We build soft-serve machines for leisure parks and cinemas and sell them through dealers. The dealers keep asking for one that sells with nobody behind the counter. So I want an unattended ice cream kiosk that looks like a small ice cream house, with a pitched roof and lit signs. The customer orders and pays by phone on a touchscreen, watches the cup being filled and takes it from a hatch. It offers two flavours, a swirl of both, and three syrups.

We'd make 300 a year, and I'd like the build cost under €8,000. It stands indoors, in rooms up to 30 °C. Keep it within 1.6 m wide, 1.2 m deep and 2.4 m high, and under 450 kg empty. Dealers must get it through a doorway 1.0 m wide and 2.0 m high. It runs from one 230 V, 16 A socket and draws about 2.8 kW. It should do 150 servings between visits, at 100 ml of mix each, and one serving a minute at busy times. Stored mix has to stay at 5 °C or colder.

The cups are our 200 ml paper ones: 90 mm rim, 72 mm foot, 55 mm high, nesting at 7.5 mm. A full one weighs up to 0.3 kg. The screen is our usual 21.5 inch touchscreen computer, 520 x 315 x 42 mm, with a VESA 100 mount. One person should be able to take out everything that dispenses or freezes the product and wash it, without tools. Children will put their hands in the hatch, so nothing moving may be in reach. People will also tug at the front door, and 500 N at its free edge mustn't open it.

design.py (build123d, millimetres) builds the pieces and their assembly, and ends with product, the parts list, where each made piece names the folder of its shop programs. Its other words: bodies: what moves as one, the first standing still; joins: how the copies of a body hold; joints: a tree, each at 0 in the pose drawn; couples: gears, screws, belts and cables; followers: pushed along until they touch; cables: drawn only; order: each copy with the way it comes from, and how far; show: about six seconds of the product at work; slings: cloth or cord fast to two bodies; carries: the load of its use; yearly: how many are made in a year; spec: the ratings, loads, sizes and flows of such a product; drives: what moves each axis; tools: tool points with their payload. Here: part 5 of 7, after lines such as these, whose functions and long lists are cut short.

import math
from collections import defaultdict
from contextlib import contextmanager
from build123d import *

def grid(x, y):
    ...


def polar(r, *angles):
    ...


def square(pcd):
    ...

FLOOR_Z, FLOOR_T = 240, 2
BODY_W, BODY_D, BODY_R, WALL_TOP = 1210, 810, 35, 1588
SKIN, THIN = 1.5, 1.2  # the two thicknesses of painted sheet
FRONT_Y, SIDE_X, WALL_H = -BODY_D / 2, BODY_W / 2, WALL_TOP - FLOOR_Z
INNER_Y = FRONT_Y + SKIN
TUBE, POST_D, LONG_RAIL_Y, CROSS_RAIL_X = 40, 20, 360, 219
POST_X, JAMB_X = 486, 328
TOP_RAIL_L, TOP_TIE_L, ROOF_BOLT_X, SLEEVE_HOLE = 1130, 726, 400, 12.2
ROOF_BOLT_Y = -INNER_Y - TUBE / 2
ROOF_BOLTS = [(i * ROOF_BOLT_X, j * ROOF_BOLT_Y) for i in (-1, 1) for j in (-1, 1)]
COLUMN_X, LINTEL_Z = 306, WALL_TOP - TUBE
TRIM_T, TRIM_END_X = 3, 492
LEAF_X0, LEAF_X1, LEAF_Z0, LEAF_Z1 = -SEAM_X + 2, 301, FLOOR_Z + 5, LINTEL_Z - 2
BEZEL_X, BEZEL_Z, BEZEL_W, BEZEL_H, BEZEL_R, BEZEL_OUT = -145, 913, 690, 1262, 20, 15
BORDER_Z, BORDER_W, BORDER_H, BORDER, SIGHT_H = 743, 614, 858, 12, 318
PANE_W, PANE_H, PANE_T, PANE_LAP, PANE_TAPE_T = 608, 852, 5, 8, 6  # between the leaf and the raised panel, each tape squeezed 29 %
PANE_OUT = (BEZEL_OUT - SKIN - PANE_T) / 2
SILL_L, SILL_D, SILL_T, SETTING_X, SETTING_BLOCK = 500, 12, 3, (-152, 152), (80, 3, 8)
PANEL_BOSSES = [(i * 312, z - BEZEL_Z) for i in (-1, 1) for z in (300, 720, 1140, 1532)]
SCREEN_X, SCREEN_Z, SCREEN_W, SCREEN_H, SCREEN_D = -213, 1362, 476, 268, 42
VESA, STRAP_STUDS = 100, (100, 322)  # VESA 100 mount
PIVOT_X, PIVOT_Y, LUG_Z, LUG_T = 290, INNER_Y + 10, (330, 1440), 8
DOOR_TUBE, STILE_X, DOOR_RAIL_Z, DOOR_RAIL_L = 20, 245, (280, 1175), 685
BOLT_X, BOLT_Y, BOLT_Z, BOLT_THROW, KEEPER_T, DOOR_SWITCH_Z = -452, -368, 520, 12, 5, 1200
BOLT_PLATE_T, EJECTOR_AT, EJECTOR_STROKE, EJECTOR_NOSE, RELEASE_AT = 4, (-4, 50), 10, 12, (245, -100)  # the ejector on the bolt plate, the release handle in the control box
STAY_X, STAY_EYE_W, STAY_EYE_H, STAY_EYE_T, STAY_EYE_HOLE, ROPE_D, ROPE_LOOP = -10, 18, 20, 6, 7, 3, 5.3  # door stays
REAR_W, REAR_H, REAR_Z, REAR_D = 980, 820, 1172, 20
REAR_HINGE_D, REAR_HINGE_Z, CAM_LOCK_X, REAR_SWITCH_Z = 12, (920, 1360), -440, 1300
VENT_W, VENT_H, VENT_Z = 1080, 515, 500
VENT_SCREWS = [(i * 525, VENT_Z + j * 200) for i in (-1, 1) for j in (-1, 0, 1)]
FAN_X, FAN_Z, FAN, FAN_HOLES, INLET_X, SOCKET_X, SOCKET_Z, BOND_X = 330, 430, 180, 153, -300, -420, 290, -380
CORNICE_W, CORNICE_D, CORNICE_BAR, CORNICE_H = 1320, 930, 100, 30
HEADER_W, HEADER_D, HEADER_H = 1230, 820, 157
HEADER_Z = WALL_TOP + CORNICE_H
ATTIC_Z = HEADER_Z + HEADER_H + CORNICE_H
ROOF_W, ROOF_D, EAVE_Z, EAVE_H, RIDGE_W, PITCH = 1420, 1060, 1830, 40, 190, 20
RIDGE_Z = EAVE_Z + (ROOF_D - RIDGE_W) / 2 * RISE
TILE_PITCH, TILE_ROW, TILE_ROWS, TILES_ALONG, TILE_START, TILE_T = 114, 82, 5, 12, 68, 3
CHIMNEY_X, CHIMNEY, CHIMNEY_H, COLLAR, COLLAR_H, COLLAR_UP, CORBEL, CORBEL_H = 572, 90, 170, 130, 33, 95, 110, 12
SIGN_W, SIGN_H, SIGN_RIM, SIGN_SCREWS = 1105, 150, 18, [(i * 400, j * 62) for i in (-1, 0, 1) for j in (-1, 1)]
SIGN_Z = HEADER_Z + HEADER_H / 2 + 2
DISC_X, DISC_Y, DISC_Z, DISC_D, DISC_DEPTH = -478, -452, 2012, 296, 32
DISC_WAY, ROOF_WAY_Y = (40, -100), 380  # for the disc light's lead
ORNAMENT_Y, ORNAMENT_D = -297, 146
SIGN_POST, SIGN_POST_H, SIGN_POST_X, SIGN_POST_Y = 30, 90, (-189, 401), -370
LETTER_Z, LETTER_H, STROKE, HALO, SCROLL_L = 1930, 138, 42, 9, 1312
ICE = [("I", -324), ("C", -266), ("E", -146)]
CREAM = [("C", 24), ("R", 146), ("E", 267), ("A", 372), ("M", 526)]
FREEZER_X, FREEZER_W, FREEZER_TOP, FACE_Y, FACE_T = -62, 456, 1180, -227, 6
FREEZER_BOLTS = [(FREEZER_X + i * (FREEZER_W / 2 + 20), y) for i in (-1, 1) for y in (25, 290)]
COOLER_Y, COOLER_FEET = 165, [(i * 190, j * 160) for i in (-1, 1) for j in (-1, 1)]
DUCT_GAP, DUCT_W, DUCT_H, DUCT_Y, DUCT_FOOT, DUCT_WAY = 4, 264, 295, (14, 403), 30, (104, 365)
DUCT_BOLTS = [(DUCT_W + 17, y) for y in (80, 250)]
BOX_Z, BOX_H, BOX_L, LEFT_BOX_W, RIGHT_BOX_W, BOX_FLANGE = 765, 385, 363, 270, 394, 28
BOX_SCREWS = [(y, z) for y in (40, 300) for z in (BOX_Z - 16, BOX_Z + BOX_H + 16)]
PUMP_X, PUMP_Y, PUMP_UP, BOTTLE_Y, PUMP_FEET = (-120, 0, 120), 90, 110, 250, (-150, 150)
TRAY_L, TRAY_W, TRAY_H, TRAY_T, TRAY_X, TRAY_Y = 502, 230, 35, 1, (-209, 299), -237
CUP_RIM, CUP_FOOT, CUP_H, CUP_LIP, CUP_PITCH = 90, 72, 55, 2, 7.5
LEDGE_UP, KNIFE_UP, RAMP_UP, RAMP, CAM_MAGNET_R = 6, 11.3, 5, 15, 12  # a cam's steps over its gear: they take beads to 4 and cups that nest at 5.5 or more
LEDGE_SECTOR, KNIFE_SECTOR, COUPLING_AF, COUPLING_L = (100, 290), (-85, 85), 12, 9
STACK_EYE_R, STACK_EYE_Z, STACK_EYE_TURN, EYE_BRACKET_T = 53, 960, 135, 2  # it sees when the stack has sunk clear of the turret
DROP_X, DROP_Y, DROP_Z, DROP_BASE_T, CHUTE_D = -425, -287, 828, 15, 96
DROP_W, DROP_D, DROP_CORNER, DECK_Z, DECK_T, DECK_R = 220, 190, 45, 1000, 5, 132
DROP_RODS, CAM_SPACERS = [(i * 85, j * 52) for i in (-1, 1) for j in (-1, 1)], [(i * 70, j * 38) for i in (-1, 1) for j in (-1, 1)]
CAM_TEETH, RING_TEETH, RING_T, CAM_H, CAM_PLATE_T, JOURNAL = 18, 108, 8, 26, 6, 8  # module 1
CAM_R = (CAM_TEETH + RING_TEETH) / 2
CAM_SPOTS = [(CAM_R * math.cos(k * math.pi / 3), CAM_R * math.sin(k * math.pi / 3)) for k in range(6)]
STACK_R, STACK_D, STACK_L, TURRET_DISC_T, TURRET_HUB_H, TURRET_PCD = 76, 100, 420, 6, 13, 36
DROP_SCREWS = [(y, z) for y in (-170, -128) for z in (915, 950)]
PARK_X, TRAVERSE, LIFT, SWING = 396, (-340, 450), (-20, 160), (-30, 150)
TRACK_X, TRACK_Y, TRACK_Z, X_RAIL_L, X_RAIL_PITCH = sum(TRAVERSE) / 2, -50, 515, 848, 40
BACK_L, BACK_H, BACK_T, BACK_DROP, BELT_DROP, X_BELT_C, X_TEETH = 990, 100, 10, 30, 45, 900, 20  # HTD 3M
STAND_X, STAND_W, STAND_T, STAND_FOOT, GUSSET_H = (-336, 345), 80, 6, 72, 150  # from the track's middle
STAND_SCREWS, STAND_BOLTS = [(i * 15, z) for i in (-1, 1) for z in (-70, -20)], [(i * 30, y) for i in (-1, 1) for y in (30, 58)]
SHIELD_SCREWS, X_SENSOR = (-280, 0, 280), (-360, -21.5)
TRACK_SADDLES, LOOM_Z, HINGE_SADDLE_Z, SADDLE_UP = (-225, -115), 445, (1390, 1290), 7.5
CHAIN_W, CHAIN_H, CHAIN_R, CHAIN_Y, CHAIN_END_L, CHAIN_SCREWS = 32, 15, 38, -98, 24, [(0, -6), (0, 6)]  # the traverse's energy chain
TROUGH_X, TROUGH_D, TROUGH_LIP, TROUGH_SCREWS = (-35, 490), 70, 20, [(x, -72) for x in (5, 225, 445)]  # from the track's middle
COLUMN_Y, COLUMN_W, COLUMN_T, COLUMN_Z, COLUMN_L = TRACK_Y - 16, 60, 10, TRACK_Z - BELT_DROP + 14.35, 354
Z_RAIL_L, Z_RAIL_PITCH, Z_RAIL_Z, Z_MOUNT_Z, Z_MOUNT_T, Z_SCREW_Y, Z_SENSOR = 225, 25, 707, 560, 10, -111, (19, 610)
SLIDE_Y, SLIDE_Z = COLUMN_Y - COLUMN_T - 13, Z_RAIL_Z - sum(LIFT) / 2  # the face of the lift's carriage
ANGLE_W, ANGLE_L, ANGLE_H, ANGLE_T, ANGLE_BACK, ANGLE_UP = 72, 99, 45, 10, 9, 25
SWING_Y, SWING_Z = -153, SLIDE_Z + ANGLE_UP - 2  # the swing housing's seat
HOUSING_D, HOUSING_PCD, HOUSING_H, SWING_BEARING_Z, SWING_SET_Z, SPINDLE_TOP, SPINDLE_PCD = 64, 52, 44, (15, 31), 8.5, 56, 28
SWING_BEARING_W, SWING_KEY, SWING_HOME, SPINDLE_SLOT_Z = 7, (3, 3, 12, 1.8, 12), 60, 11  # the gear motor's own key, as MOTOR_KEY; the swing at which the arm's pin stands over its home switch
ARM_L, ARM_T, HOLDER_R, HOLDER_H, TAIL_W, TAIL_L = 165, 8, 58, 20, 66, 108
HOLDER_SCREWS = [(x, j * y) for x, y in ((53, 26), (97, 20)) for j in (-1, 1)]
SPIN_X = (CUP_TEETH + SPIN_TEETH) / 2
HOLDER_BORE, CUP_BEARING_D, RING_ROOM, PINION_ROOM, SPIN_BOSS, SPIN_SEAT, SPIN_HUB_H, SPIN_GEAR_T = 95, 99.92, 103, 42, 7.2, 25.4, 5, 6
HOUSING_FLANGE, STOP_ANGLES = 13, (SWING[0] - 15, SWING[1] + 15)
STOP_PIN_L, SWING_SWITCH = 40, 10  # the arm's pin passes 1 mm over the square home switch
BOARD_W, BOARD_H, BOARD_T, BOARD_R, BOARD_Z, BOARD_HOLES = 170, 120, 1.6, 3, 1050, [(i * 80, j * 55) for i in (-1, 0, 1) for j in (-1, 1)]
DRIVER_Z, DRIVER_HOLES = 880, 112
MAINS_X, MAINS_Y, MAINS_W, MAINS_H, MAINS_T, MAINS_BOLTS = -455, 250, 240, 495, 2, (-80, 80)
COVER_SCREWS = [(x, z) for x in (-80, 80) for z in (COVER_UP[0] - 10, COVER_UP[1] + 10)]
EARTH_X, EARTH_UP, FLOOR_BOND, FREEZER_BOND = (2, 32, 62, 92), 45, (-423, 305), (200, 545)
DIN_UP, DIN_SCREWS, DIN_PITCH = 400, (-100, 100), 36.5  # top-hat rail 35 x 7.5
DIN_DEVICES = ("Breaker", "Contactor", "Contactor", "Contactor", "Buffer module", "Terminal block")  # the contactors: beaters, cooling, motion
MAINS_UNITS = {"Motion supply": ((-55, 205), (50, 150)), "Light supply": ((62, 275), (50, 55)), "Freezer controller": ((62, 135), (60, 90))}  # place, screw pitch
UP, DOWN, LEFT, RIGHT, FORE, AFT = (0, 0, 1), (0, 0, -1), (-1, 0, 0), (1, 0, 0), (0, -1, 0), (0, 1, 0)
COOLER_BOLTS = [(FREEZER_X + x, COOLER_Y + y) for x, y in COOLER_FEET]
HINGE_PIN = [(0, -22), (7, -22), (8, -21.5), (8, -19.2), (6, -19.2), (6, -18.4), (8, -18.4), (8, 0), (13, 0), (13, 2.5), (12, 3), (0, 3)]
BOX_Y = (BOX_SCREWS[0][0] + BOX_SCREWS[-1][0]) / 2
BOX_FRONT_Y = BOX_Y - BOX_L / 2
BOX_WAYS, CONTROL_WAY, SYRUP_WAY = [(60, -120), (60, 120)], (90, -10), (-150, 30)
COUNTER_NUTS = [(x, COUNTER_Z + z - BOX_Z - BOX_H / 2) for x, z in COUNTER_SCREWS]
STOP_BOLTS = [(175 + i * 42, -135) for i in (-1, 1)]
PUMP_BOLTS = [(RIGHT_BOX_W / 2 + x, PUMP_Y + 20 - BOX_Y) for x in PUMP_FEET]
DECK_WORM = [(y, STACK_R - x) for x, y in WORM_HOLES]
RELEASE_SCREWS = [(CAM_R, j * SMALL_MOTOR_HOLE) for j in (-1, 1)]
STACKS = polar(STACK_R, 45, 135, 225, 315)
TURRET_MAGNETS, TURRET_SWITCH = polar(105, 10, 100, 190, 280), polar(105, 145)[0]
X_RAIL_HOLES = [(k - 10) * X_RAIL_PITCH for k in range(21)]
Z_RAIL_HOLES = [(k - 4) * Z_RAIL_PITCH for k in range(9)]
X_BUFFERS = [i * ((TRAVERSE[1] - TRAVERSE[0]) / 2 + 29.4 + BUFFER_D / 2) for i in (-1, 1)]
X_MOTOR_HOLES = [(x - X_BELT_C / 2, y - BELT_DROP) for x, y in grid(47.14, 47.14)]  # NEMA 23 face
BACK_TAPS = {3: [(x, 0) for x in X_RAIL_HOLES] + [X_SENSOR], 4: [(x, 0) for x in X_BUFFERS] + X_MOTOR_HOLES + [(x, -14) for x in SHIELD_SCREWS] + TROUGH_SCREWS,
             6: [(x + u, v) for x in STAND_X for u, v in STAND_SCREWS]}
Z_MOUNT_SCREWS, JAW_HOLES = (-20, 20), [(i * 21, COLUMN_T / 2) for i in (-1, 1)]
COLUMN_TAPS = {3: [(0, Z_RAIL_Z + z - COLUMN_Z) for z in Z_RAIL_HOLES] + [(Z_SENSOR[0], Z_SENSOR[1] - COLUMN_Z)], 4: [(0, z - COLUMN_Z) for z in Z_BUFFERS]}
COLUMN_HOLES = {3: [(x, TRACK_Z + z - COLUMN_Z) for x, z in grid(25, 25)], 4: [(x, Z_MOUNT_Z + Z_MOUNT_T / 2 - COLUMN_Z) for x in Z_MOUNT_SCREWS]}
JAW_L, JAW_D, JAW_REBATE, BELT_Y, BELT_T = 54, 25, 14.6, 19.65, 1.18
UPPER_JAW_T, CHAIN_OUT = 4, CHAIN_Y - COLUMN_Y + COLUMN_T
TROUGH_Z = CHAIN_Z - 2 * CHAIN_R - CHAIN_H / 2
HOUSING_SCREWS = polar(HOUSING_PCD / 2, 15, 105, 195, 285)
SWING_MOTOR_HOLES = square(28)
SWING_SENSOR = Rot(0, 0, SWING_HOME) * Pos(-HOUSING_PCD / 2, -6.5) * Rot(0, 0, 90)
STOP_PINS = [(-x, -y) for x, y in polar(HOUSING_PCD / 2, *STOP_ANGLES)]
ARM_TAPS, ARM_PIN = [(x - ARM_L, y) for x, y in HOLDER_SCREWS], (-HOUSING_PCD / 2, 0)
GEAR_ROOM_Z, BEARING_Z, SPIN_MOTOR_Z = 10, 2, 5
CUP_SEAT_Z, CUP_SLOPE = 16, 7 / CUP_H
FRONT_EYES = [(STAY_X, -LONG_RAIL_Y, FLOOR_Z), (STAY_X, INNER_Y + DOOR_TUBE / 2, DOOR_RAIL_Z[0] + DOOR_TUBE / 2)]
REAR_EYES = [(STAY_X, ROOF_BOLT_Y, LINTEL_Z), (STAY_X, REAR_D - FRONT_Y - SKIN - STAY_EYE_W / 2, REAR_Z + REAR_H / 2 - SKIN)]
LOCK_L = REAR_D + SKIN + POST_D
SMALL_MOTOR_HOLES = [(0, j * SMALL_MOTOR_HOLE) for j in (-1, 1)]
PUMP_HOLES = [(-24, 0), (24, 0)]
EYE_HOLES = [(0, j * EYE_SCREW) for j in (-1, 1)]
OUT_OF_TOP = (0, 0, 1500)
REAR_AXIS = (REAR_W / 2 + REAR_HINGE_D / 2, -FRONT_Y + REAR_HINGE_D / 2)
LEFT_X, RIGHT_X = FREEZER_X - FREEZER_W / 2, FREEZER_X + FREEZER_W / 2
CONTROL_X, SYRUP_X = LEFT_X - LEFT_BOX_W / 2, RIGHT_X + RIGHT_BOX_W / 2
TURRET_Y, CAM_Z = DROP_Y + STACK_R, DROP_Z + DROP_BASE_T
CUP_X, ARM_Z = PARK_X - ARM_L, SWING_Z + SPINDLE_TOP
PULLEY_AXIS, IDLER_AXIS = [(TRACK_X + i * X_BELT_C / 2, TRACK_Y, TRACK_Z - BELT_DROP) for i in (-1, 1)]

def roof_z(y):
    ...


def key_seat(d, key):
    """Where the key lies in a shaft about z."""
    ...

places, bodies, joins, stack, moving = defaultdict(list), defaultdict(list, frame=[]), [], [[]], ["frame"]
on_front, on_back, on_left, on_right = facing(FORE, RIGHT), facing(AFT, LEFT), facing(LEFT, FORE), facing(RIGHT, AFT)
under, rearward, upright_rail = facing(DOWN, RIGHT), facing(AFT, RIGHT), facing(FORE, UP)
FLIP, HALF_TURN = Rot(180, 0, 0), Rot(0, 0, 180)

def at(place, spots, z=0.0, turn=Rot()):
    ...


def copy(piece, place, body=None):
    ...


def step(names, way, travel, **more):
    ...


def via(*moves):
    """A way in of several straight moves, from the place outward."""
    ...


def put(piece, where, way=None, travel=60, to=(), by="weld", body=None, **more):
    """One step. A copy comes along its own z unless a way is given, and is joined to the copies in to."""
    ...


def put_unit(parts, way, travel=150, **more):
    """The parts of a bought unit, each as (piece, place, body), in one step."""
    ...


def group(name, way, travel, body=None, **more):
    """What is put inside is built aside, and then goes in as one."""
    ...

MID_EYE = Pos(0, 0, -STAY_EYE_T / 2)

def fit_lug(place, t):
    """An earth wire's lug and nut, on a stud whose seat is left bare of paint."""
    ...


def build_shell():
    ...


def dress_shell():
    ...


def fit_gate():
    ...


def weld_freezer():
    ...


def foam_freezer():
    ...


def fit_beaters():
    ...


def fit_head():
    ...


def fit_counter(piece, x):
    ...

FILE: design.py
def fit_side_boxes():
    with group("control box", LEFT, 100):
        corner, front = Pos(LEFT_X, BOX_Y, BOX_Z) * HALF_TURN, on_front(CONTROL_X, BOX_FRONT_Y, BOX_Z + BOX_H / 2)
        box = put("Control box", corner)
        put("Clinch nut M4", at(corner, STOP_BOLTS, 0, FLIP), to=box, by="press")
        board, driver = on_back(CONTROL_X, BOX_FRONT_Y - SKIN, BOARD_Z), on_back(CONTROL_X, BOX_FRONT_Y - SKIN, DRIVER_Z)
        ears = [(i * DRIVER_HOLES / 2, 0) for i in (-1, 1)]
        with group("control front", FORE, 60):
            face = put("Control front", front)
            put("Standoff M3x8", at(board, BOARD_HOLES), FORE, to=face, by="press")
            put("Stud M4x10", at(driver, ears), FORE, to=face, by="press")
            put("Clinch nut M4", at(front, COUNTER_NUTS, 0, FLIP), to=face, by="press")
        joins.append([face, box, "weld"])
        put("Loom grommet", front * Pos(*CONTROL_WAY, SKIN), to=face, by="snap")
        put("Loom grommet", at(corner, BOX_WAYS, 0, FLIP), to=box, by="snap")
        fit_counter("Left counter", CONTROL_X)
        put("Motion board", board * Pos(0, 0, 8), travel=400)
        put("Button M3x6", at(board, BOARD_HOLES, 9.6))
        put("Stepper driver", driver * Pos(0, 0, SKIN), travel=400)
        put("Nut M4", at(driver, ears, SKIN + 3))
        put("Stop station", corner * Pos(sum(x for x, _ in STOP_BOLTS) / 2, STOP_BOLTS[0][1], THIN), AFT, 150)
        put("Button M4x8", at(corner, STOP_BOLTS, THIN + 3))
        put("Release handle", corner * Pos(*RELEASE_AT, THIN), **via((0, 0, 95), (0, 200, 0)))
        put("Gland nut", corner * Pos(*RELEASE_AT) * FLIP)
    put("Button M4x8", [on_left(LEFT_X - THIN, y, z) for y, z in BOX_SCREWS])
    with group("syrup box", RIGHT, 100):
        corner, front = Pos(RIGHT_X, BOX_Y, BOX_Z), on_front(SYRUP_X, BOX_FRONT_Y, BOX_Z + BOX_H / 2)
        box = put("Syrup floor", corner)
        put("Clinch nut M4", at(corner, PUMP_BOLTS, 0, FLIP), to=box, by="press")
        cover = put("Syrup cover", corner, to=box)
        with group("syrup front", FORE, 60):
            face = put("Syrup front", front)
            put("Clinch nut M4", at(front, COUNTER_NUTS, 0, FLIP), to=face, by="press")
        joins.extend([face, other, "weld"] for other in (box, cover))
        put("Loom grommet", front * Pos(*SYRUP_WAY, SKIN), to=face, by="snap")
        put("Loom grommet", at(corner, BOX_WAYS[:1], 0, FLIP), to=box, by="snap")
        fit_counter("Right counter", SYRUP_X)
        with group("pumps", AFT, 350):
            put("Pump bracket", Pos(SYRUP_X, PUMP_Y, BOX_Z + THIN))
            for x in PUMP_X:
                pump = on_back(SYRUP_X + x, PUMP_Y + 2, BOX_Z + THIN + PUMP_UP)
                put("Syrup pump", pump, travel=80)
                put("Button M3x6", at(pump, PUMP_HOLES, -2, FLIP))
        put("Button M4x8", at(corner, PUMP_BOLTS, THIN + 2))
        put("Syrup bottle", [Pos(SYRUP_X + 20 + x * 0.9, BOTTLE_Y, BOX_Z + THIN) for x in PUMP_X], AFT, 200, box, "rests")
    put("Button M4x8", [on_right(RIGHT_X + THIN, y, z) for y, z in BOX_SCREWS])


def fit_dropper():
    base, top, deck = Pos(DROP_X, DROP_Y, DROP_Z), Pos(DROP_X, DROP_Y, CAM_Z + CAM_H), Pos(DROP_X, DROP_Y, DECK_Z)
    with group("dropper", LEFT, 10, **via((-10, 0, 0), (0, 30, 0), OUT_OF_TOP)):
        steel = put("Dropper deck", deck)
        put("Dropper shell", Pos(DROP_X, DROP_Y, CAM_Z), DOWN, to=steel)
        put("Dropper bracket", on_right(LEFT_X - 4, 0, DECK_Z), DOWN, to=steel)
        eye = Pos(DROP_X, DROP_Y, STACK_EYE_Z) * Rot(0, 0, STACK_EYE_TURN) * on_right(STACK_EYE_R + EYE_BRACKET_T, 0, 0)
        put("Eye bracket", eye * Pos(0, 0, -EYE_BRACKET_T), DOWN, 200, steel)
        axis = Pos(DROP_X, TURRET_Y, DECK_Z)
        put_unit([("Turret motor", axis * Rot(0, 0, -90)), ("Turret motor shaft", axis * Rot(0, 0, 45), "turret")], DOWN, 200)
        put("Sunk M4x10", at(deck, DECK_WORM, DECK_T))
        put("Photocell", eye, DOWN, 200)
        put("Button M3x6", at(eye, EYE_HOLES, -EYE_BRACKET_T, FLIP), travel=20)
        with group("cup release", DOWN, 200):
            put("Dropper base", base)
            put("Ring gear", Pos(DROP_X, DROP_Y, CAM_Z), body="cam ring")
            for k, (x, y) in enumerate(CAM_SPOTS):
                put("Scroll cam" if k else "Drive cam", Pos(DROP_X + x, DROP_Y + y, CAM_Z) * Rot(0, 0, 60 * k), body=f"cam {k + 1}")
            put("Cam magnet", Pos(DROP_X - CAM_R, DROP_Y + CAM_MAGNET_R, CAM_Z + CAM_H - 3.5), to="Scroll cam-3", by="glue", body="cam 4")
            put("Cam spacer", at(base, CAM_SPACERS, DROP_BASE_T))
            with group("cam plate", UP, 60):
                cam_plate = put("Cam plate", top)
                motor = under(DROP_X + CAM_R, DROP_Y, CAM_Z + CAM_H + CAM_PLATE_T)
                put_unit([("Release motor", motor), ("Release motor shaft", motor, "cam 1")], UP)
                put("Sunk M3x10", at(top, RELEASE_SCREWS, 0, FLIP))
                coupling = motor * Pos(0, 0, CAM_PLATE_T + 0.5)
                put("Hex coupling", coupling, body="cam 1")
                put("Set screw M3x4", coupling * Pos(5.5, 0, COUPLING_L / 2) * Rot(0, 90, 0), body="cam 1")
            put("Cap M4x45", at(top, CAM_SPACERS, CAM_PLATE_T))
            put("Cup chute", top * Pos(0, 0, CAM_PLATE_T) * Rot(0, 0, STACK_EYE_TURN), to=cam_plate, by="glue")
            put("Reed switch", top * Pos(-CAM_R, 18, CAM_PLATE_T) * Rot(0, 0, 90), to=cam_plate, by="glue")
            put("Dropper rod", at(base, DROP_RODS, DROP_BASE_T))
            put("Button M5x25", at(base, DROP_RODS, 0, FLIP))
        put("Sunk M5x16", at(deck, DROP_RODS, DECK_T))
        put("Reed switch", axis * Pos(*TURRET_SWITCH) * FLIP, to=steel, by="glue")
        put("Thrust washer", axis * Pos(0, 0, DECK_T))
        hub = axis * Pos(0, 0, DECK_T + 1) * Rot(0, 0, 45)
        with group("turret", UP, 60, "turret"):
            put("Turret hub", hub)
            disc = put("Turret disc", hub * Pos(0, 0, TURRET_HUB_H))
            put("Button M4x12", at(hub, polar(TURRET_PCD / 2, 0, 90, 180, 270), TURRET_HUB_H + TURRET_DISC_T))
            put("Magnet", at(hub, TURRET_MAGNETS, TURRET_HUB_H, FLIP), to=disc, by="glue")
            tubes = put("Cup tube", at(hub, STACKS), to=disc, by="glue")
            put("Tube collar", at(hub, STACKS, TURRET_HUB_H + TURRET_DISC_T), travel=STACK_L, to=disc, by="glue")
            put("Turret disc", hub * Pos(0, 0, STACK_L - 25), to=tubes, by="glue")
        put("Set screw M4x8", hub * Pos(11, 0, 3.5) * Rot(0, 90, 0), body="turret", travel=140)
    put("Cap M4x12", [on_left(LEFT_X - 4, y, z) for y, z in DROP_SCREWS], **via((-20, 0, 0), (0, 0, -160), (0, -400, 0)))


def build_track():
    track = on_front(TRACK_X, TRACK_Y, TRACK_Z)
    put("Back plate", track * Pos(0, 0, -BACK_T))
    put_unit([("Traverse rail", track), ("Traverse carriage", on_front(PARK_X, TRACK_Y, TRACK_Z), "carriage")], FORE)
    covered = [x for x in X_RAIL_HOLES if abs(TRACK_X + x - PARK_X) < 33]
    put("Cap M3x12", at(track, [(x, 0) for x in covered], 5.5), aside={"Traverse carriage-1": [-120, 0, 0]})
    put("Cap M3x12", at(track, [(x, 0) for x in X_RAIL_HOLES if x not in covered], 5.5))
    put("Buffer", at(track, [(x, 0) for x in X_BUFFERS]))
    put("Button M4x16", at(track, [(x, 0) for x in X_BUFFERS], 10))
    put("Home switch", track * Pos(*X_SENSOR))
    put("Button M3x12", track * Pos(*X_SENSOR, 7))
    motor = on_front(*PULLEY_AXIS) * Pos(0, 0, -BACK_T)
    with group("traverse motor", AFT, 100):
        put_unit([("Traverse motor", motor), ("Traverse shaft", motor, "traverse pulley")], AFT)
        put("Traverse pulley", motor * Pos(0, 0, 2.5), body="traverse pulley")
        put("Set screw M4x4", motor * Pos(7.5, 0, 6.25) * Rot(0, 90, 0), body="traverse pulley")
    put("Cap M4x12", at(track, X_MOTOR_HOLES, -BACK_T - 5, FLIP), travel=100)
    idler = on_front(*IDLER_AXIS)
    put_unit([("Idler sleeve", idler), ("Idler", idler * Pos(0, 0, 0.25), "idler")], FORE)
    put("Button M5x30", idler * Pos(0, 0, 13.2))
    put("Idler nut", idler * Pos(0, 0, -BACK_T) * FLIP)
    put("Traverse belt", motor * Pos(0, 0, BACK_T + 26 - BELT_Y - 4.5), in_place="threaded")  # slipped over the flanges with the idler slid in
    put("Cable saddle", [on_front(x, TRACK_Y, LOOM_Z) for x in TRACK_SADDLES], to="Back plate-1", by="glue")
    put("Drip shield", Pos(TRACK_X, TRACK_Y + BACK_T, TRACK_Z), AFT)
    put("Button M4x8", at(track, [(x, -14) for x in SHIELD_SCREWS], -BACK_T - 1, FLIP))

def build_lift():
    column, face_y = on_front(PARK_X, COLUMN_Y, COLUMN_Z), COLUMN_Y - COLUMN_T
    moving.append("carriage")
    put("Lift column", column)
    put("Cap M3x14", at(column, COLUMN_HOLES[3], COLUMN_T))
    put_unit([("Lift rail", upright_rail(PARK_X, face_y, Z_RAIL_Z)), ("Lift carriage", upright_rail(PARK_X, face_y, SLIDE_Z), "lift")], FORE)
    covered = [z for z in Z_RAIL_HOLES if abs(Z_RAIL_Z + z - SLIDE_Z) < 26]
    put("Cap M3x10", [on_front(PARK_X, face_y - 3.5, Z_RAIL_Z + z) for z in covered], aside={"Lift carriage-1": [0, 0, 100]})
    put("Cap M3x10", [on_front(PARK_X, face_y - 3.5, Z_RAIL_Z + z) for z in Z_RAIL_HOLES if z not in covered])
    put("Buffer", at(column, COLUMN_TAPS[4], COLUMN_T))
    put("Button M4x16", at(column, COLUMN_TAPS[4], COLUMN_T + 10))
    put("Home switch", column * Pos(*COLUMN_TAPS[3][-1], COLUMN_T) * Rot(0, 0, 90))
    put("Button M3x12", column * Pos(*COLUMN_TAPS[3][-1], COLUMN_T + 7))
    put("Lift motor mount", Pos(PARK_X, face_y, Z_MOUNT_Z), FORE)
    put("Cap M4x20", at(column, COLUMN_HOLES[4], 0, FLIP))
    put("Lift bracket", Pos(PARK_X, SLIDE_Y, SLIDE_Z), FORE, body="lift")
    put("Cap M3x12", at(on_front(PARK_X, SLIDE_Y, SLIDE_Z), grid(20, 20), ANGLE_BACK), body="lift", travel=110)
    motor, nut = Pos(PARK_X, Z_SCREW_Y, Z_MOUNT_Z), Pos(PARK_X, Z_SCREW_Y, SLIDE_Z + ANGLE_UP - ANGLE_T)
    put_unit([("Lift motor", motor), ("Lift screw", motor, "lift screw"), ("Lift nut", nut, "lift")], DOWN, 300)
    put("Cap M3x14", at(motor, grid(31, 31), Z_MOUNT_T), travel=16)
    moving[-1] = "lift"
    put("Cap M3x10", at(nut, square(16), -3.5, FLIP), travel=14)
    seat = Pos(PARK_X, SWING_Y, SWING_Z)
    motor = seat * Pos(0, 0, 2 - ANGLE_T) * Rot(0, 0, 90)
    with group("swing motor", DOWN, 150):
        _, shaft = put_unit([("Swing motor", motor), ("Swing shaft", motor, "arm")], DOWN)
        put("Swing key", motor * key_seat(8, SWING_KEY), travel=20, to=shaft, by="press", body="arm")
    put("Button M3x12", at(seat, SWING_MOTOR_HOLES))
    with group("swing housing", UP, 200):
        housing = put("Swing housing", seat)
        put("Stop pin", at(seat, STOP_PINS), to=housing, by="press")
        lower, upper = [(copy("Swing bearing outer", seat * Pos(0, 0, z)), copy("Swing bearing inner", seat * Pos(0, 0, z), "arm")) for z in SWING_BEARING_Z]
        step(upper, UP, 150)
        put("Swing seal", seat * Pos(0, 0, HOUSING_H - 5), to=housing, by="press")
        spindle = put("Swing spindle", seat, travel=80, body="arm")  # a tube anvil backs the upper inner ring through the empty lower seat
        step(lower, DOWN, 150)  # a flat sleeve presses both rings at once; the spindle's head stands on the anvil, and a slotted shim on it backs the housing
        joins.extend(pair for outer, inner in (lower, upper) for pair in ([outer, housing, "press"], [inner, spindle, "press"]))
        put("Circlip", seat * Pos(0, 0, 14), DOWN, body="arm")
    put("Cap M4x20", at(seat, HOUSING_SCREWS, HOUSING_FLANGE))
    put("Set screw M4x4", on_front(PARK_X, SWING_Y - 8, SWING_Z + SWING_SET_Z), body="arm")
    put("Swing switch", seat * SWING_SENSOR * Pos(0, 0, HOUSING_FLANGE), travel=50)
    put("Button M3x12", seat * SWING_SENSOR * Pos(0, 0, HOUSING_FLANGE + 7))
    moving.pop()


def fit_jaws_and_chain():
    jaw = Pos(PARK_X, COLUMN_Y - COLUMN_T, COLUMN_Z - UPPER_JAW_T)
    with group("upper jaw", FORE, 100, "carriage"):
        put("Upper jaw", jaw)
        end = jaw * Pos(0, CHAIN_OUT, 0) * FLIP
        put("Chain end", end)
        put("Button M3x6", at(end, CHAIN_SCREWS, 2))
    put("Lower jaw", jaw * Pos(0, 0, -6), **via((0, 0, -2), (-60, 0, 0), (0, -100, 0)), body="carriage")
    put("Cap M4x20", at(jaw, JAW_HOLES, -6, FLIP), body="carriage")
    with group("chain trough", FORE, 100):
        put("Chain trough", Pos(TRACK_X, TRACK_Y, TRACK_Z))
        end = Pos(TRACK_X, CHAIN_Y, TROUGH_Z)
        put("Chain end", end)
        put("Button M3x8", at(end, CHAIN_SCREWS, 2))
        put("Nut M3", at(end, CHAIN_SCREWS, -SKIN, FLIP))
    put("Button M4x8", at(on_front(TRACK_X, TRACK_Y, TRACK_Z), TROUGH_SCREWS, SKIN), travel=100)


def build_arm():
    hub, holder = Pos(PARK_X, SWING_Y, ARM_Z), Pos(CUP_X, SWING_Y, ARM_Z + ARM_T)
    with group("arm", UP, 150, "arm"):
        arm = put("Swing arm", hub)
        put("Stop pin", hub * Pos(*ARM_PIN, ARM_T - STOP_PIN_L), DOWN, to=arm, by="press")
        body = put("Cup holder", holder)
        motor = holder * Pos(SPIN_X, 0, SPIN_MOTOR_Z)
        put_unit([("Spin motor", motor), ("Spin motor shaft", motor, "spin pinion")], DOWN)
        put("Button M3x8", at(motor, SMALL_MOTOR_HOLES, GEAR_ROOM_Z - SPIN_MOTOR_Z))
        seat = holder * Pos(0, 0, BEARING_Z)
        outer, inner = put_unit([("Cup bearing outer", seat), ("Cup bearing inner", seat, "cup ring")], UP)
        joins.append([outer, body, "press"])
        put("Cup ring", seat, to=inner, by="press", body="cup ring")
        put("Spin pinion", seat * Pos(SPIN_X, 0, 11 - SPIN_HUB_H), body="spin pinion")
        put("Holder cover", holder * Pos(0, 0, HOLDER_H))
        put("Button M4x30", at(holder, HOLDER_SCREWS, HOLDER_H + 3))
    put("Button M4x16", at(hub, square(SPINDLE_PCD), ARM_T), body="arm")
    put("Cup", seat * Pos(0, 0, CUP_SEAT_Z - (76 - CUP_FOOT) / 2 / CUP_SLOPE), to="Cup ring-1", by="rests", body="cup ring")


def fit_earth(place, sheet, t):
    put("Stud M4x10", place, tuple(-Plane(place).z_dir), to=sheet, by="press")
    fit_lug(place, t)


def din_x(k):
    return MAINS_X - (k - (len(DIN_DEVICES) - 1) / 2) * DIN_PITCH


def fit_electrics():
    fit_lug(Pos(*FLOOR_BOND, FLOOR_Z - FLOOR_T), FLOOR_T)
    with group("mains plate", UP, 1400):
        sheet = put("Mains plate", Pos(MAINS_X, MAINS_Y, FLOOR_Z))
        put("Clinch nut M4", [on_front(MAINS_X + x, MAINS_Y - MAINS_T, FLOOR_Z + z) for x, z in [(x, DIN_UP) for x in DIN_SCREWS] + COVER_SCREWS], to=sheet, by="press")
        for x in EARTH_X:
            fit_earth(on_back(MAINS_X + x, MAINS_Y - MAINS_T, FLOOR_Z + EARTH_UP), sheet, MAINS_T)
        for name, ((x, z), pitch) in MAINS_UNITS.items():
            place = on_back(MAINS_X + x, MAINS_Y, FLOOR_Z + z)
            put(name, place)
            put("Button M3x6", at(place, grid(*pitch)[::3], -MAINS_T, FLIP))
        place = on_back(MAINS_X, MAINS_Y, FLOOR_Z + DIN_UP)
        rail = put("Din rail", place)
        put("Button M4x8", at(place, [(x, 0) for x in DIN_SCREWS], 1))
        for k, name in enumerate(DIN_DEVICES):
            put(name, on_back(din_x(k), MAINS_Y, FLOOR_Z + DIN_UP), travel=90, to=rail, by="snap")
        with group("mains cover", AFT, 90):
            cover = put("Mains cover", Pos(MAINS_X, MAINS_Y, FLOOR_Z))
            for x, way in ((-MAINS_W / 2 - THIN, LEFT), (MAINS_W / 2, RIGHT)):
                put("Cover end", on_right(MAINS_X + x, MAINS_Y, FLOOR_Z), way, to=cover)
        put("Button M4x8", at(on_back(MAINS_X, MAINS_Y, FLOOR_Z), COVER_SCREWS, THIN), travel=90)
    put("Cap M6x12", [Pos(MAINS_X + x, MAINS_Y - 25, FLOOR_Z + MAINS_T) for x in MAINS_BOLTS], travel=20)


def fit_duct():
    corner = Pos(RIGHT_X, 0, FLOOR_Z)
    with group("exhaust duct", AFT, 450):
        duct = put("Exhaust duct", corner)
        put("Duct front", on_front(RIGHT_X, DUCT_Y[0], FLOOR_Z), to=duct)
        put("Duct cheek", on_right(RIGHT_X + DUCT_GAP, DUCT_Y[1], FLOOR_Z), LEFT, to=duct)
        put("Grommet", corner * Pos(*DUCT_WAY, DUCT_H + SKIN), to=duct, by="snap")
    put("Cap M6x12", at(corner, DUCT_BOLTS, SKIN), travel=20)


def fit_trays():
    """They lie under the cup's whole way, from the dropper to the hatch; the right one comes out after the left."""
    for x in TRAY_X[::-1]:
        with group(f"drip tray {len(places['Drip tray']) + 1}", FORE, 400, **via((0, 0, STAY_EYE_H + 2), *[(TRAY_X[0] - x, 0, 0)] * (x > TRAY_X[0]), (0, -400, 0))):
            trough = put("Drip tray", Pos(x, TRAY_Y, FLOOR_Z))
            put("Tray end", on_left(x - TRAY_L / 2, TRAY_Y, FLOOR_Z), to=trough)
            put("Tray end", on_right(x + TRAY_L / 2, TRAY_Y, FLOOR_Z), to=trough)
        joins.append([trough, "Floor-1", "rests"])


def hang_doors():
    vent = on_back(0, -FRONT_Y, VENT_Z)
    with group("vent panel", AFT, 150):
        panel, fan, inlet = put("Vent panel", vent), on_front(FAN_X, -FRONT_Y, FAN_Z), on_back(SOCKET_X, -FRONT_Y + SKIN, SOCKET_Z)
        fit_earth(on_front(BOND_X, -FRONT_Y + SKIN, SOCKET_Z), panel, SKIN)
        put("Fan", fan)
        put("Fan guard", fan * Pos(0, 0, -SKIN) * FLIP)
        put("Button M4x10", at(fan, grid(FAN_HOLES, FAN_HOLES), -SKIN - 2, FLIP))
        put("Mains inlet", inlet)
        put("Inlet nut", inlet * Pos(0, 0, -SKIN) * FLIP)
    put("Button M6x12", [on_back(x, -FRONT_Y + SKIN, z) for x, z in VENT_SCREWS])
    put("Dust filter", on_back(INLET_X, -FRONT_Y + SKIN, VENT_Z), to=panel, by="magnet")
    with group("rear door", UP, 30, "rear door", path=[[0, 0, 26], [0, 200, 0]]):
        door, lock = put("Rear door", on_front(0, REAR_D - FRONT_Y, REAR_Z)), on_back(CAM_LOCK_X, REAR_D - FRONT_Y, REAR_Z)
        put("Hinge upper", [Pos(*REAR_AXIS, z) for z in REAR_HINGE_Z], RIGHT, to=door)
        put("Stay eye", rearward(*REAR_EYES[1]) * MID_EYE, FORE, to=door)
        put("Magnet", on_front(TUBE / 2 - POST_X + 6, REAR_D - FRONT_Y - SKIN, REAR_SWITCH_Z), to=door, by="glue")
        put_unit([("Lock barrel", lock), ("Lock plug", lock, "rear lock")], AFT)
        put("Lock nut", lock * Pos(0, 0, -SKIN) * FLIP)
    put("Lock cam", lock * Pos(0, 0, -LOCK_L - 2), FORE, 60, body="rear lock")
    put("Button M4x8", lock * Pos(0, 0, -LOCK_L - 2) * FLIP, travel=60, body="rear lock")
    put("Hinge washer", [Pos(PIVOT_X, PIVOT_Y, z + LUG_T) for z in LUG_Z], travel=20)
    face, screen = on_front(BEZEL_X, FRONT_Y, BEZEL_Z), on_back(SCREEN_X, INNER_Y, SCREEN_Z)
    with group("front door", FORE, 150, "front door", aside={"Door bolt-1": [-BOLT_THROW, 0, 0]}):
        leaf = put("Door leaf", face * Pos(0, 0, -SKIN))
        put("Stud M5x12", at(screen, grid(*STRAP_STUDS), -SKIN), FORE, to=leaf, by="press")
        stile = put("Door stile", Pos(STILE_X, INNER_Y + DOOR_TUBE / 2, LEAF_Z0 + 10), AFT, to=leaf)
        rails = put("Door rail", [on_left(STILE_X - DOOR_TUBE / 2, INNER_Y + DOOR_TUBE / 2, z) for z in DOOR_RAIL_Z], AFT, to=[leaf, stile])
        put("Stay eye", on_front(*FRONT_EYES[1]) * MID_EYE, UP, to=rails[0])
        put("Door lug", [Pos(PIVOT_X, PIVOT_Y, z + LUG_T + 1.6) for z in LUG_Z], AFT, to=[leaf, stile])
        put("Keeper", on_right(BOLT_X + 3, INNER_Y, BOLT_Z), AFT, to=leaf)
        window, foot = on_front(BEZEL_X, FRONT_Y, BORDER_Z), BORDER_Z - PANE_H / 2 - SETTING_BLOCK[1]
        sill = put("Pane sill", under(BEZEL_X, FRONT_Y, foot), FORE, to=leaf)
        put("Setting block", [on_front(BEZEL_X + x, FRONT_Y - 3, foot + SETTING_BLOCK[1] / 2) for x in SETTING_X], to=sill, by="glue")
        tape = put("Front tape", window, to=leaf, by="glue")
        put("Front pane", window * Pos(0, 0, PANE_OUT), to=tape, by="glue")
        put("Screen strap", screen)
        put("Nut M5", at(screen, grid(*STRAP_STUDS), SKIN))
        put("Touchscreen", on_front(SCREEN_X, FRONT_Y - BEZEL_OUT, SCREEN_Z))
        put("Button M4x8", at(screen, grid(VESA, VESA), SCREEN_D - BEZEL_OUT))
        with group("raised panel", FORE, 60):
            front = put("Door panel", face * Pos(0, 0, BEZEL_OUT - SKIN))
            rim = put("Door rim", face, AFT, to=front)
            put("Door rim", face * HALF_TURN, AFT, to=[front, rim])
            put("Panel boss", at(face, PANEL_BOSSES), AFT, to=front)
            put("Front tape", window * Pos(0, 0, BEZEL_OUT - SKIN - PANE_TAPE_T), AFT, to=front, by="glue")
            put("Window border", window * Pos(0, 0, BEZEL_OUT), to=front, by="glue")
        put("Button M5x12", at(face, PANEL_BOSSES, -SKIN, FLIP))
        put("Door trim", on_front(0, FRONT_Y, LEAF_Z1), to=leaf, by="glue")
        put("Magnet", on_back(TUBE / 2 - POST_X + 16, INNER_Y, DOOR_SWITCH_Z), to=leaf, by="glue")
        put("Cable saddle", on_back(STILE_X, INNER_Y + DOOR_TUBE, HINGE_SADDLE_Z[1]) * Rot(0, 0, 90), to=stile, by="glue")
    heads = [Pos(PIVOT_X, PIVOT_Y, z + 2 * LUG_T + 1.9) for z in LUG_Z]
    put("Hinge pin", heads, **via((0, 0, 26), (0, 50, 0), OUT_OF_TOP))
    put("E-clip", [head * Pos(0, 0, HINGE_PIN[4][1] + 0.05) * Rot(0, 0, -90) for head in heads], AFT, 20)
    put("Front stay", Pos(*FRONT_EYES[0]), to=["Stay eye-1", "Stay eye-4"], by="linked", in_place="threaded")
    put("Rear stay", Pos(*REAR_EYES[0]), to=["Stay eye-2", "Stay eye-3"], by="linked", in_place="threaded")


def fit_cornice(name, z):
    x, y, middle = (CORNICE_W - CORNICE_BAR) / 2, (CORNICE_D - CORNICE_BAR) / 2, z + CORNICE_H / 2
    with group(name, UP, 100):
        front = put("Long cornice", on_left(CORNICE_W / 2, -y, middle))
        ends = put("Short cornice", [on_front(x, CORNICE_D / 2, middle), on_back(-x, -CORNICE_D / 2, middle)], UP, to=front)
        rear = put("Long cornice", on_right(-CORNICE_W / 2, y, middle), UP, to=ends)
        for u, v in ROOF_BOLTS:
            put("Cornice sleeve", Pos(u, v, z), to=rear if v > 0 else front)


def tile_spots(posts=()):
    """Tile places on a slope, each with its colour; none lies under a post."""
    spots = [((k - (TILES_ALONG - 1 - row % 2) / 2) * TILE_PITCH, row, (k + row // 2) % 2) for row in range(TILE_ROWS) for k in range(TILES_ALONG - row % 2)]
    slope = lambda y: (ROOF_D / 2 + y) / math.cos(math.radians(PITCH)) - TILE_START
    return [(x, row, white) for x, row, white in spots if not any(abs(x - px) < 72 and -74 < slope(py) - row * TILE_ROW < 78 for px, py in posts)]


def build_top():
    fit_cornice("lower cornice", WALL_TOP)
    with group("header", UP, 200):
        lower = put("Header frame", Pos(0, 0, HEADER_Z))
        front = put("Front band", Pos(0, 0, HEADER_Z + SKIN), to=lower)
        rear = put("Rear band", Pos(0, 0, HEADER_Z + SKIN) * HALF_TURN, to=[lower, front])
        put("Header frame", Pos(0, 0, HEADER_Z + HEADER_H - SKIN), to=[front, rear])
        sign, ornament = on_front(0, -HEADER_D / 2, SIGN_Z), on_left(-HEADER_W / 2, ORNAMENT_Y, HEADER_Z + HEADER_H / 2)
        case = put("Sign case", sign)
        put("Tapping screw", at(sign, SIGN_SCREWS, -THIN, FLIP), travel=120)
        put("Grommet", sign, to=front, by="snap")
        put("Sign light", sign * Pos(0, 18, 0), to=front, by="glue")
        put("Sign face", sign * Pos(0, 0, 20), to=case, by="glue")
        disc = put("Ornament disc", ornament, to=front, by="glue")
        put("Ornament ring", ornament * Pos(0, 0, 20), to=disc, by="glue")
    for x, y in ROOF_BOLTS:
        put("Cap M6x80", Pos(x, y, HEADER_Z + SKIN), **via((0, 0, 82), (0, -y / 2, 0), OUT_OF_TOP))
        put("Nut M6", under(x, y, LINTEL_Z), **via((0, 0, -12), (0, -y / 2, 0), OUT_OF_TOP))
    fit_cornice("upper cornice", HEADER_Z + HEADER_H)
    with group("roof", UP, 200):
        halves = [put("Roof half", Pos(0, 0, EAVE_Z))]
        halves.append(put("Roof half", Pos(0, 0, EAVE_Z) * HALF_TURN, LEFT, to=halves[0]))
        gables = []
        for i, face, half in ((1, on_right, halves[0]), (-1, on_left, halves[1])):
            put("Verge", face(i * (ROOF_W / 2 - SKIN), 0, EAVE_Z), to=half)
            gables.append(put("Gable", face(i * (HEADER_W / 2 - SKIN), 0, ATTIC_Z), DOWN, 250, half))
            foot = Pos(i * CHIMNEY_X, 0, RIDGE_Z)
            chimney = put("Chimney", foot, to=half)
            with group(f"chimney collar {len(gables)}", UP, 100):
                lower = put("Collar plate", foot * Pos(0, 0, COLLAR_UP - SKIN))
                put("Chimney corbel", foot * Pos(0, 0, COLLAR_UP - SKIN - CORBEL_H), DOWN, to=lower)
            joins.append([lower, chimney, "weld"])
            collar = put("Chimney collar", foot * Pos(0, 0, COLLAR_UP), travel=100, to=lower)
            put("Collar plate", foot * Pos(0, 0, COLLAR_UP + COLLAR_H), to=[chimney, collar])
            put("Chimney cap", foot * Pos(0, 0, CHIMNEY_H), to=chimney)
        for turn in (Rot(), HALF_TURN):
            edge = turn * Pos(0, -HEADER_D / 2, ATTIC_Z)
            with group(f"eave board {len(places['Eave board']) + 1}", DOWN, 120):
                board = put("Eave board", edge)
                put("Clinch nut M6", at(edge, [(i * ROOF_BOLT_X, HEADER_D / 2 - ROOF_BOLT_Y) for i in (-1, 1)], SKIN), travel=20, to=board, by="press")
            joins.extend([board, other, "weld"] for other in (*halves, *gables))
        feet = [*[(x, SIGN_POST_Y) for x in SIGN_POST_X], (DISC_X, DISC_Y + SIGN_POST / 2)]
        posts = [put("Sign post", Pos(x, y, roof_z(y)), to=halves[x < 0]) for x, y in feet]
        words, disc = on_front(0, SIGN_POST_Y - SIGN_POST / 2, LETTER_Z), on_front(DISC_X, DISC_Y, DISC_Z)
        rail = put("Scroll rail", words, UP, 120, posts[:2])
        back = put("Disc back", disc, to=posts[2])
        rim = put("Disc rim", disc * Pos(0, 0, THIN), to=back)
        put("Grommet", disc * Pos(*DISC_WAY, THIN), to=back, by="snap")
        gland = Pos(DISC_X + DISC_WAY[0], -ROOF_WAY_Y, roof_z(ROOF_WAY_Y)) * Rot(PITCH, 0, 0)
        put("Cable gland", gland, travel=20)
        put("Gland nut", gland * Pos(0, 0, -THIN) * FLIP, travel=20)
        put("Disc light", disc * Pos(0, 0, THIN), to=back, by="glue")
        with group("disc front", FORE, 60):
            ring = put("Disc ring", disc * Pos(0, 0, THIN + DISC_DEPTH))
            put("Disc face", disc * Pos(0, 0, THIN + DISC_DEPTH - TRIM_T), AFT, to=ring, by="glue")
        joins.append([ring, rim, "glue"])
        for turn, spots in ((Rot(), tile_spots(feet)), (HALF_TURN, tile_spots())):
            slope = turn * Pos(0, -ROOF_D / 2, EAVE_Z) * Rot(PITCH, 0, 0)
            slid_in = via(Plane(slope).z_dir * 0.5, Plane(slope).y_dir * -250)  # under the sign
            for rows, way in ((range(2, TILE_ROWS), {}), ([1], slid_in), ([0], slid_in)):
                for piece, colour in (("Pink tile", 0), ("White tile", 1)):
                    laid = [slope * Pos(x, TILE_START + row * TILE_ROW) for x, row, white in spots if white == colour and row in rows]
                    joins.extend([name, halves[place.position.X < 0], "glue"] for name, place in zip(put(piece, laid, UP, 300, **way), laid))
        for piece, word, colours in (("Ice backing", ICE, ["pink"] * 3), ("Cream backing", CREAM, ["green"] * 3 + ["blue"] * 2)):
            halo = put(piece, words * Pos(0, 0, 3), travel=20, to=rail, by="glue")
            for (name, x), colour in zip(word, colours):
                put(f"Letter {name} {colour}", words * Pos(x, 0, 11), travel=20, to=halo, by="glue")
    put("Cap M6x40", at(Pos(), ROOF_BOLTS, HEADER_Z + HEADER_H - SKIN, FLIP), travel=42)


build_shell()
dress_shell()
fit_gate()
with group("handler", UP, 100, **via((0, 0, 100), (-TRACK_X, 0, 0), OUT_OF_TOP)):
    build_track()
    build_lift()
    fit_jaws_and_chain()
    build_arm()
    for k, x in enumerate(STAND_X, 1):
        with group(f"track stand {k}", AFT, 100):
            stand = put("Track stand", Pos(TRACK_X + x, TRACK_Y + BACK_T, FLOOR_Z))
            put("Stand gusset", on_right(TRACK_X + x - STAND_T / 2, TRACK_Y + BACK_T, FLOOR_Z), FORE, 100, stand)
    put("Cap M6x14", at(on_front(TRACK_X, TRACK_Y, TRACK_Z), BACK_TAPS[6], -BACK_T - STAND_T, FLIP))
for x in STAND_X:
    put("Cap M6x14", [Pos(TRACK_X + x + u, TRACK_Y + BACK_T - v, FLOOR_Z + STAND_T) for u, v in STAND_BOLTS], **via((0, 0, 16), (0, -170, 0), (-TRACK_X - x, 0, 0), OUT_OF_TOP))
fit_electrics()
cooler = Pos(FREEZER_X, COOLER_Y, FLOOR_Z) * Rot(0, 0, -90)
put_unit([("Condenser", cooler), ("Condenser fan", cooler, "condenser fan"), ("Compressor", cooler), ("Condenser pipes", cooler)], UP, 1400)
for side, pair in ((-1, COOLER_BOLTS[:2]), (1, COOLER_BOLTS[2:])):
    put("Bolt M6x12", at(Pos(), pair, FLOOR_Z + 2), **via((0, 0, 16), (side * 70, 0, 0), OUT_OF_TOP))
with group("freezer", UP, 1400):
    weld_freezer()
    foam_freezer()
    fit_beaters()
    fit_head()
    fit_side_boxes()
put("Cap M6x12", at(Pos(), FREEZER_BOLTS, FLOOR_Z + SKIN), travel=20)
fit_duct()
fit_trays()
fit_dropper()
hang_doors()
build_top()

def hinge(name, on, at, axis, span=None, **more):
    return {"name": name, "type": "hinge", "on": on, "moves": more.pop("moves", name), "at": list(at), "axis": list(axis), **({"range": list(span)} if span else {}), **more}


def slide(name, on, at, axis, span, **more):
    return {**hinge(name, on, at, axis, span, **more), "type": "slide"}


def drive(joint, fixed, turning, rated, peak, speed):
    return {"joint": joint, "by": [fixed, turning], "rated": rated, "peak": peak, "speed": speed, "brake": False}


def tapped(d, spots, z0, z1, male=False, pitch=None):
    return [{"male": male, "d": d, "pitch": pitch or {3: 0.5, 4: 0.7, 5: 0.8, 6: 1, 8: 1.25}[d], "from": [x, y, z0], "to": [x, y, z1]} for x, y in spots]


def hub_thread(d, z, r0, r1):
    return [{**tapped(d, [(0, 0)], 0, 0)[0], "from": [r0, 0, z], "to": [r1, 0, z]}]


def boxed_threads(name):
    return tapped(3, grid(*MAINS_UNITS[name][1])[::3], 0, 5)


def made(folder, material, finish, **more):
    return {"folder": folder, "material": material, "finish": finish, **more}


def bought(name, finish, material, grams, **more):
    return {"bought": name, "finish": finish, "material": material, "grams": grams, **more}


PINK, TEAL, WHITE, BLUE, DARK = "#ff5fa8 paint", "#6fd6d8 paint", "#f4f4f2 paint", "#62c8ec paint", "#44444a paint"
OPAL, ROSE = "#fafafa plastic", "#ff86cf plastic"
SHEET, TUBING, STAINLESS, ALLOY, ACETAL = "steel DC01", "mild steel S235", "stainless steel 304", "aluminium 6061-T6", "acetal (POM)"

pieces = {
    "Floor": made("floor", SHEET, PINK),
    "Pedestal": made("pedestal", TUBING, PINK),
    "Castor plate": made("castor_plate", TUBING, PINK),
    "Long rail": made("long_rail", TUBING, PINK),
    "Side rail": made("side_rail", TUBING, PINK),
    "Cross rail": made("cross_rail", TUBING, PINK),
    "Plinth skirt": made("plinth_skirt", SHEET, PINK),
    "Post": made("post", TUBING, PINK),
    "Jamb lug": made("jamb_lug", TUBING, PINK),
    "Bolt plate": made("bolt_plate", TUBING, PINK),
    "Top rail": made("top_rail", TUBING, PINK),
    "Rail sleeve": made("rail_sleeve", TUBING, PINK),
    "Top tie": made("top_tie", TUBING, PINK),
    "Left wall": made("left_wall", SHEET, PINK),
    "Right wall": made("right_wall", SHEET, PINK),
    "Front column": made("front_column", SHEET, PINK),
    "Window frame": made("window_frame", "acrylic", OPAL),
    "Side tape": made("side_tape", "foam", "white foam"),
    "Side ledge": made("side_ledge", SHEET, WHITE),
    "Pickup ledge": made("pickup_ledge", SHEET, WHITE),
    "Ledge cheek": made("ledge_cheek", SHEET, WHITE),
    "Left trim": made("left_trim", "acrylic", OPAL),
    "Right trim": made("right_trim", "acrylic", OPAL),
    "Lintel trim": made("lintel_trim", "acrylic", OPAL),
    "Door trim": made("door_trim", "acrylic", OPAL),
    "Hatch rim": made("hatch_rim", "acrylic", OPAL),
    "Instruction panel": made("instruction_panel", "acrylic", "#ffd3e4 plastic"),
    "Vent panel": made("vent_panel", SHEET, PINK),
    "Stay eye": made("stay_eye", TUBING, PINK),
    "Rear door": made("rear_door", SHEET, PINK),
    "Door leaf": made("door_leaf", SHEET, PINK),
    "Door stile": made("door_stile", TUBING, PINK),
    "Door rail": made("door_rail", TUBING, PINK),
    "Door lug": made("door_lug", TUBING, PINK),
    "Keeper": made("keeper", TUBING, PINK),
    "Door rim": made("door_rim", SHEET, PINK),
    "Door panel": made("door_panel", SHEET, PINK),
    "Panel boss": made("panel_boss", TUBING, PINK),
    "Pane sill": made("pane_sill", TUBING, PINK),
    "Front tape": made("front_tape", "foam", "white foam"),
    "Window border": made("window_border", "acrylic", OPAL),
    "Screen strap": made("screen_strap", SHEET, "zinc steel"),
    "Hinge pin": made("hinge_pin", STAINLESS, "stainless steel"),
    "Long cornice": made("long_cornice", TUBING, TEAL),
    "Short cornice": made("short_cornice", TUBING, TEAL),
    "Cornice sleeve": made("cornice_sleeve", TUBING, TEAL),
    "Header frame": made("header_frame", SHEET, PINK),
    "Front band": made("front_band", SHEET, PINK),
    "Rear band": made("rear_band", SHEET, PINK),
    "Sign case": made("sign_case", "ABS", "#ff5fa8 plastic"),
    "Sign face": made("sign_face", "acrylic", OPAL),
    "Ornament disc": made("ornament_disc", "acrylic", OPAL),
    "Ornament ring": made("ornament_ring", "acrylic", "#5cc8dc plastic"),
    "Roof half": made("roof_half", SHEET, PINK),
    "Verge": made("verge", SHEET, PINK),
    "Gable": made("gable", SHEET, PINK),
    "Eave board": made("eave_board", SHEET, PINK),
    "Chimney": made("chimney", TUBING, PINK),
    "Collar plate": made("collar_plate", SHEET, PINK),
    "Chimney collar": made("chimney_collar", TUBING, PINK),
    "Chimney corbel": made("chimney_corbel", TUBING, PINK),
    "Chimney cap": made("chimney_cap", SHEET, PINK),
    "Sign post": made("sign_post", TUBING, PINK),
    "Scroll rail": made("scroll_rail", TUBING, PINK),
    "Disc back": made("disc_back", SHEET, PINK),
    "Disc rim": made("disc_rim", SHEET, PINK),
    "Disc ring": made("disc_ring", "acrylic", ROSE),
    "Disc face": made("disc_face", "acrylic", OPAL),
    "Pink tile": made("tile", "acrylic", ROSE),
    "White tile": made("tile", "acrylic", OPAL),
    "Ice backing": made("ice_backing", "acrylic", OPAL),
    "Cream backing": made("cream_backing", "acrylic", OPAL),
    "Letter I pink": made("letter_i", "acrylic", ROSE),
    "Letter C pink": made("letter_c", "acrylic", ROSE),
    "Letter E pink": made("letter_e", "acrylic", ROSE),
    "Letter C green": made("letter_c", "acrylic", "#b4ee86 plastic"),
    "Letter R green": made("letter_r", "acrylic", "#b4ee86 plastic"),
    "Letter E green": made("letter_e", "acrylic", "#b4ee86 plastic"),
    "Letter A blue": made("letter_a", "acrylic", "#84dbe8 plastic"),
    "Letter M blue": made("letter_m", "acrylic", "#84dbe8 plastic"),
    "Gate guide": made("gate_guide", ACETAL, "white plastic"),
    "Gate": made("gate", ALLOY, "#a8d8f4 paint"),
    "Gate rack": made("gate_rack", ACETAL, "white plastic"),
    "Gate retainer": made("gate_retainer", STAINLESS, "stainless steel"),
    "Pickup hood": made("pickup_hood", STAINLESS, "stainless steel"),
    "Hood top": made("hood_top", STAINLESS, "stainless steel"),
    "Hood floor": made("hood_floor", STAINLESS, "stainless steel"),
    "Pocket wall": made("pocket_wall", STAINLESS, "stainless steel"),
    "Pocket floor": made("pocket_floor", STAINLESS, "stainless steel"),
    "Gate motor bracket": made("gate_motor_bracket", STAINLESS, "stainless steel"),
    "Gate pinion": made("gate_pinion", "brass C360", "brass"),
    "Freezer face": made("freezer_face", STAINLESS, DARK),
    "Head seat": made("head_seat", STAINLESS, "#303034 paint"),
    "Cylinder": made("cylinder", STAINLESS, "stainless steel"),
    "Jacket": made("jacket", STAINLESS, "stainless steel"),
    "Jacket spiral": made("jacket_spiral", STAINLESS, "stainless steel"),
    "Jacket ring": made("jacket_ring", STAINLESS, "stainless steel"),
    "Feed neck": made("feed_neck", STAINLESS, "stainless steel"),
    "Rear hub": made("rear_hub", STAINLESS, "stainless steel"),
    "Weep spout": made("weep_spout", STAINLESS, "stainless steel"),
    "Bulkhead": made("bulkhead", STAINLESS, "stainless steel"),
    "Left hopper": made("left_hopper", STAINLESS, "stainless steel"),
    "Right hopper": made("right_hopper", STAINLESS, "stainless steel"),
    "Hopper end": made("hopper_end", STAINLESS, "stainless steel"),

    "Hopper back": made("hopper_back", STAINLESS, "stainless steel"),
    "Hopper coil": made("hopper_coil", "copper", "copper"),
    "Cold wall": made("cold_wall", STAINLESS, "stainless steel"),
    "Cold floor": made("cold_floor", STAINLESS, "stainless steel"),
    "Freezer left": made("freezer_left", STAINLESS, "stainless steel"),
    "Freezer right": made("freezer_right", STAINLESS, "stainless steel"),
    "Freezer front": made("freezer_front", STAINLESS, WHITE),
    "Freezer back": made("freezer_back", STAINLESS, "stainless steel"),
    "Condenser seal": made("condenser_seal", "foam", "black foam"),
    "Exhaust duct": made("exhaust_duct", SHEET, "zinc steel"),
    "Duct front": made("duct_front", SHEET, "zinc steel"),
    "Duct cheek": made("duct_cheek", SHEET, "zinc steel"),
    "Rating plate": made("rating_plate", "acrylic", OPAL),
    "Motor shelf": made("motor_shelf", STAINLESS, "stainless steel"),
    "Freezer top": made("freezer_top", STAINLESS, "stainless steel"),
    "Rear bush": made("rear_bush", ACETAL, "white plastic"),
    "Beater spine": made("beater_spine", STAINLESS, "stainless steel"),
    "Pusher vane": made("pusher_vane", STAINLESS, "stainless steel"),
    "Spider": made("spider", STAINLESS, "stainless steel"),
    "Beater shaft": made("beater_shaft", STAINLESS, "stainless steel"),
    "Beater helix": made("beater_helix", STAINLESS, "stainless steel"),
    "Scraper blade": made("scraper_blade", ACETAL, "white plastic"),
    "Aeration tube": made("aeration_tube", STAINLESS, "stainless steel"),
    "Hopper lid": made("hopper_lid", STAINLESS, "stainless steel"),
    "Lid foam": made("lid_foam", "foam", "white foam"),
    "Lid liner": made("lid_liner", STAINLESS, "stainless steel"),
    "Valve bridge": made("valve_bridge", STAINLESS, "stainless steel"),
    "Valve clevis": made("valve_clevis", ALLOY, "aluminium"),
    "Head gasket": made("head_gasket", "silicone", "white rubber"),
    "Head": made("head", "copolyester", "clear"),
    "Front bush": made("front_bush", ACETAL, "white plastic"),
    "Cross pin": made("cross_pin", STAINLESS, "stainless steel"),
    "Piston": made("piston", ACETAL, "white plastic"),
    "Star plate": made("star_plate", ACETAL, "white plastic"),
    "Hand nut": made("hand_nut", STAINLESS, "stainless steel"),
    "Topping block": made("topping_block", "PA12", "#62c8ec plastic"),
    "Topping nozzle": made("topping_nozzle", STAINLESS, "stainless steel"),
    "Fascia": made("fascia", SHEET, "#5a5662 paint"),
    "Display bezel": made("display_bezel", "acrylic", "#7fd4ee plastic"),
    "Control box": made("control_box", SHEET, BLUE),
    "Control front": made("control_front", SHEET, BLUE),
    "Syrup floor": made("syrup_floor", SHEET, BLUE),
    "Syrup cover": made("syrup_cover", SHEET, BLUE),
    "Syrup front": made("syrup_front", SHEET, BLUE),
    "Left counter": made("left_counter", SHEET, WHITE),
    "Right counter": made("right_counter", SHEET, WHITE),
    "Pump bracket": made("pump_bracket", STAINLESS, "stainless steel"),
    "Drip tray": made("drip_tray", STAINLESS, "stainless steel"),
    "Tray end": made("tray_end", STAINLESS, "stainless steel"),
    "Dropper deck": made("dropper_deck", STAINLESS, DARK),
    "Dropper shell": made("dropper_shell", STAINLESS, DARK),
    "Dropper bracket": made("dropper_bracket", STAINLESS, DARK),
    "Eye bracket": made("eye_bracket", STAINLESS, DARK),
    "Dropper base": made("dropper_base", ACETAL, "white plastic"),
    "Ring gear": made("ring_gear", ACETAL, "white plastic"),
    "Scroll cam": made("scroll_cam", "PA12", "white plastic"),
    "Drive cam": made("drive_cam", "PA12", "white plastic"),
    "Cam plate": made("cam_plate", ALLOY, "aluminium"),
    "Cup chute": made("cup_chute", "acrylic", "#2a3438 plastic"),
    "Dropper rod": made("dropper_rod", ALLOY, "aluminium"),
    "Thrust washer": made("thrust_washer", ACETAL, "white plastic"),
    "Turret hub": made("turret_hub", ALLOY, "aluminium"),
    "Turret disc": made("turret_disc", "acrylic", "#38383c plastic"),
    "Cup tube": made("cup_tube", "acrylic", "#2a3438 plastic"),
    "Tube collar": made("tube_collar", "acrylic", "#38383c plastic"),
    "Back plate": made("back_plate", ALLOY, "aluminium"),
    "Track stand": made("track_stand", TUBING, "zinc steel"),
    "Stand gusset": made("stand_gusset", TUBING, "zinc steel"),
    "Drip shield": made("drip_shield", STAINLESS, "stainless steel"),
    "Chain trough": made("chain_trough", STAINLESS, "stainless steel"),
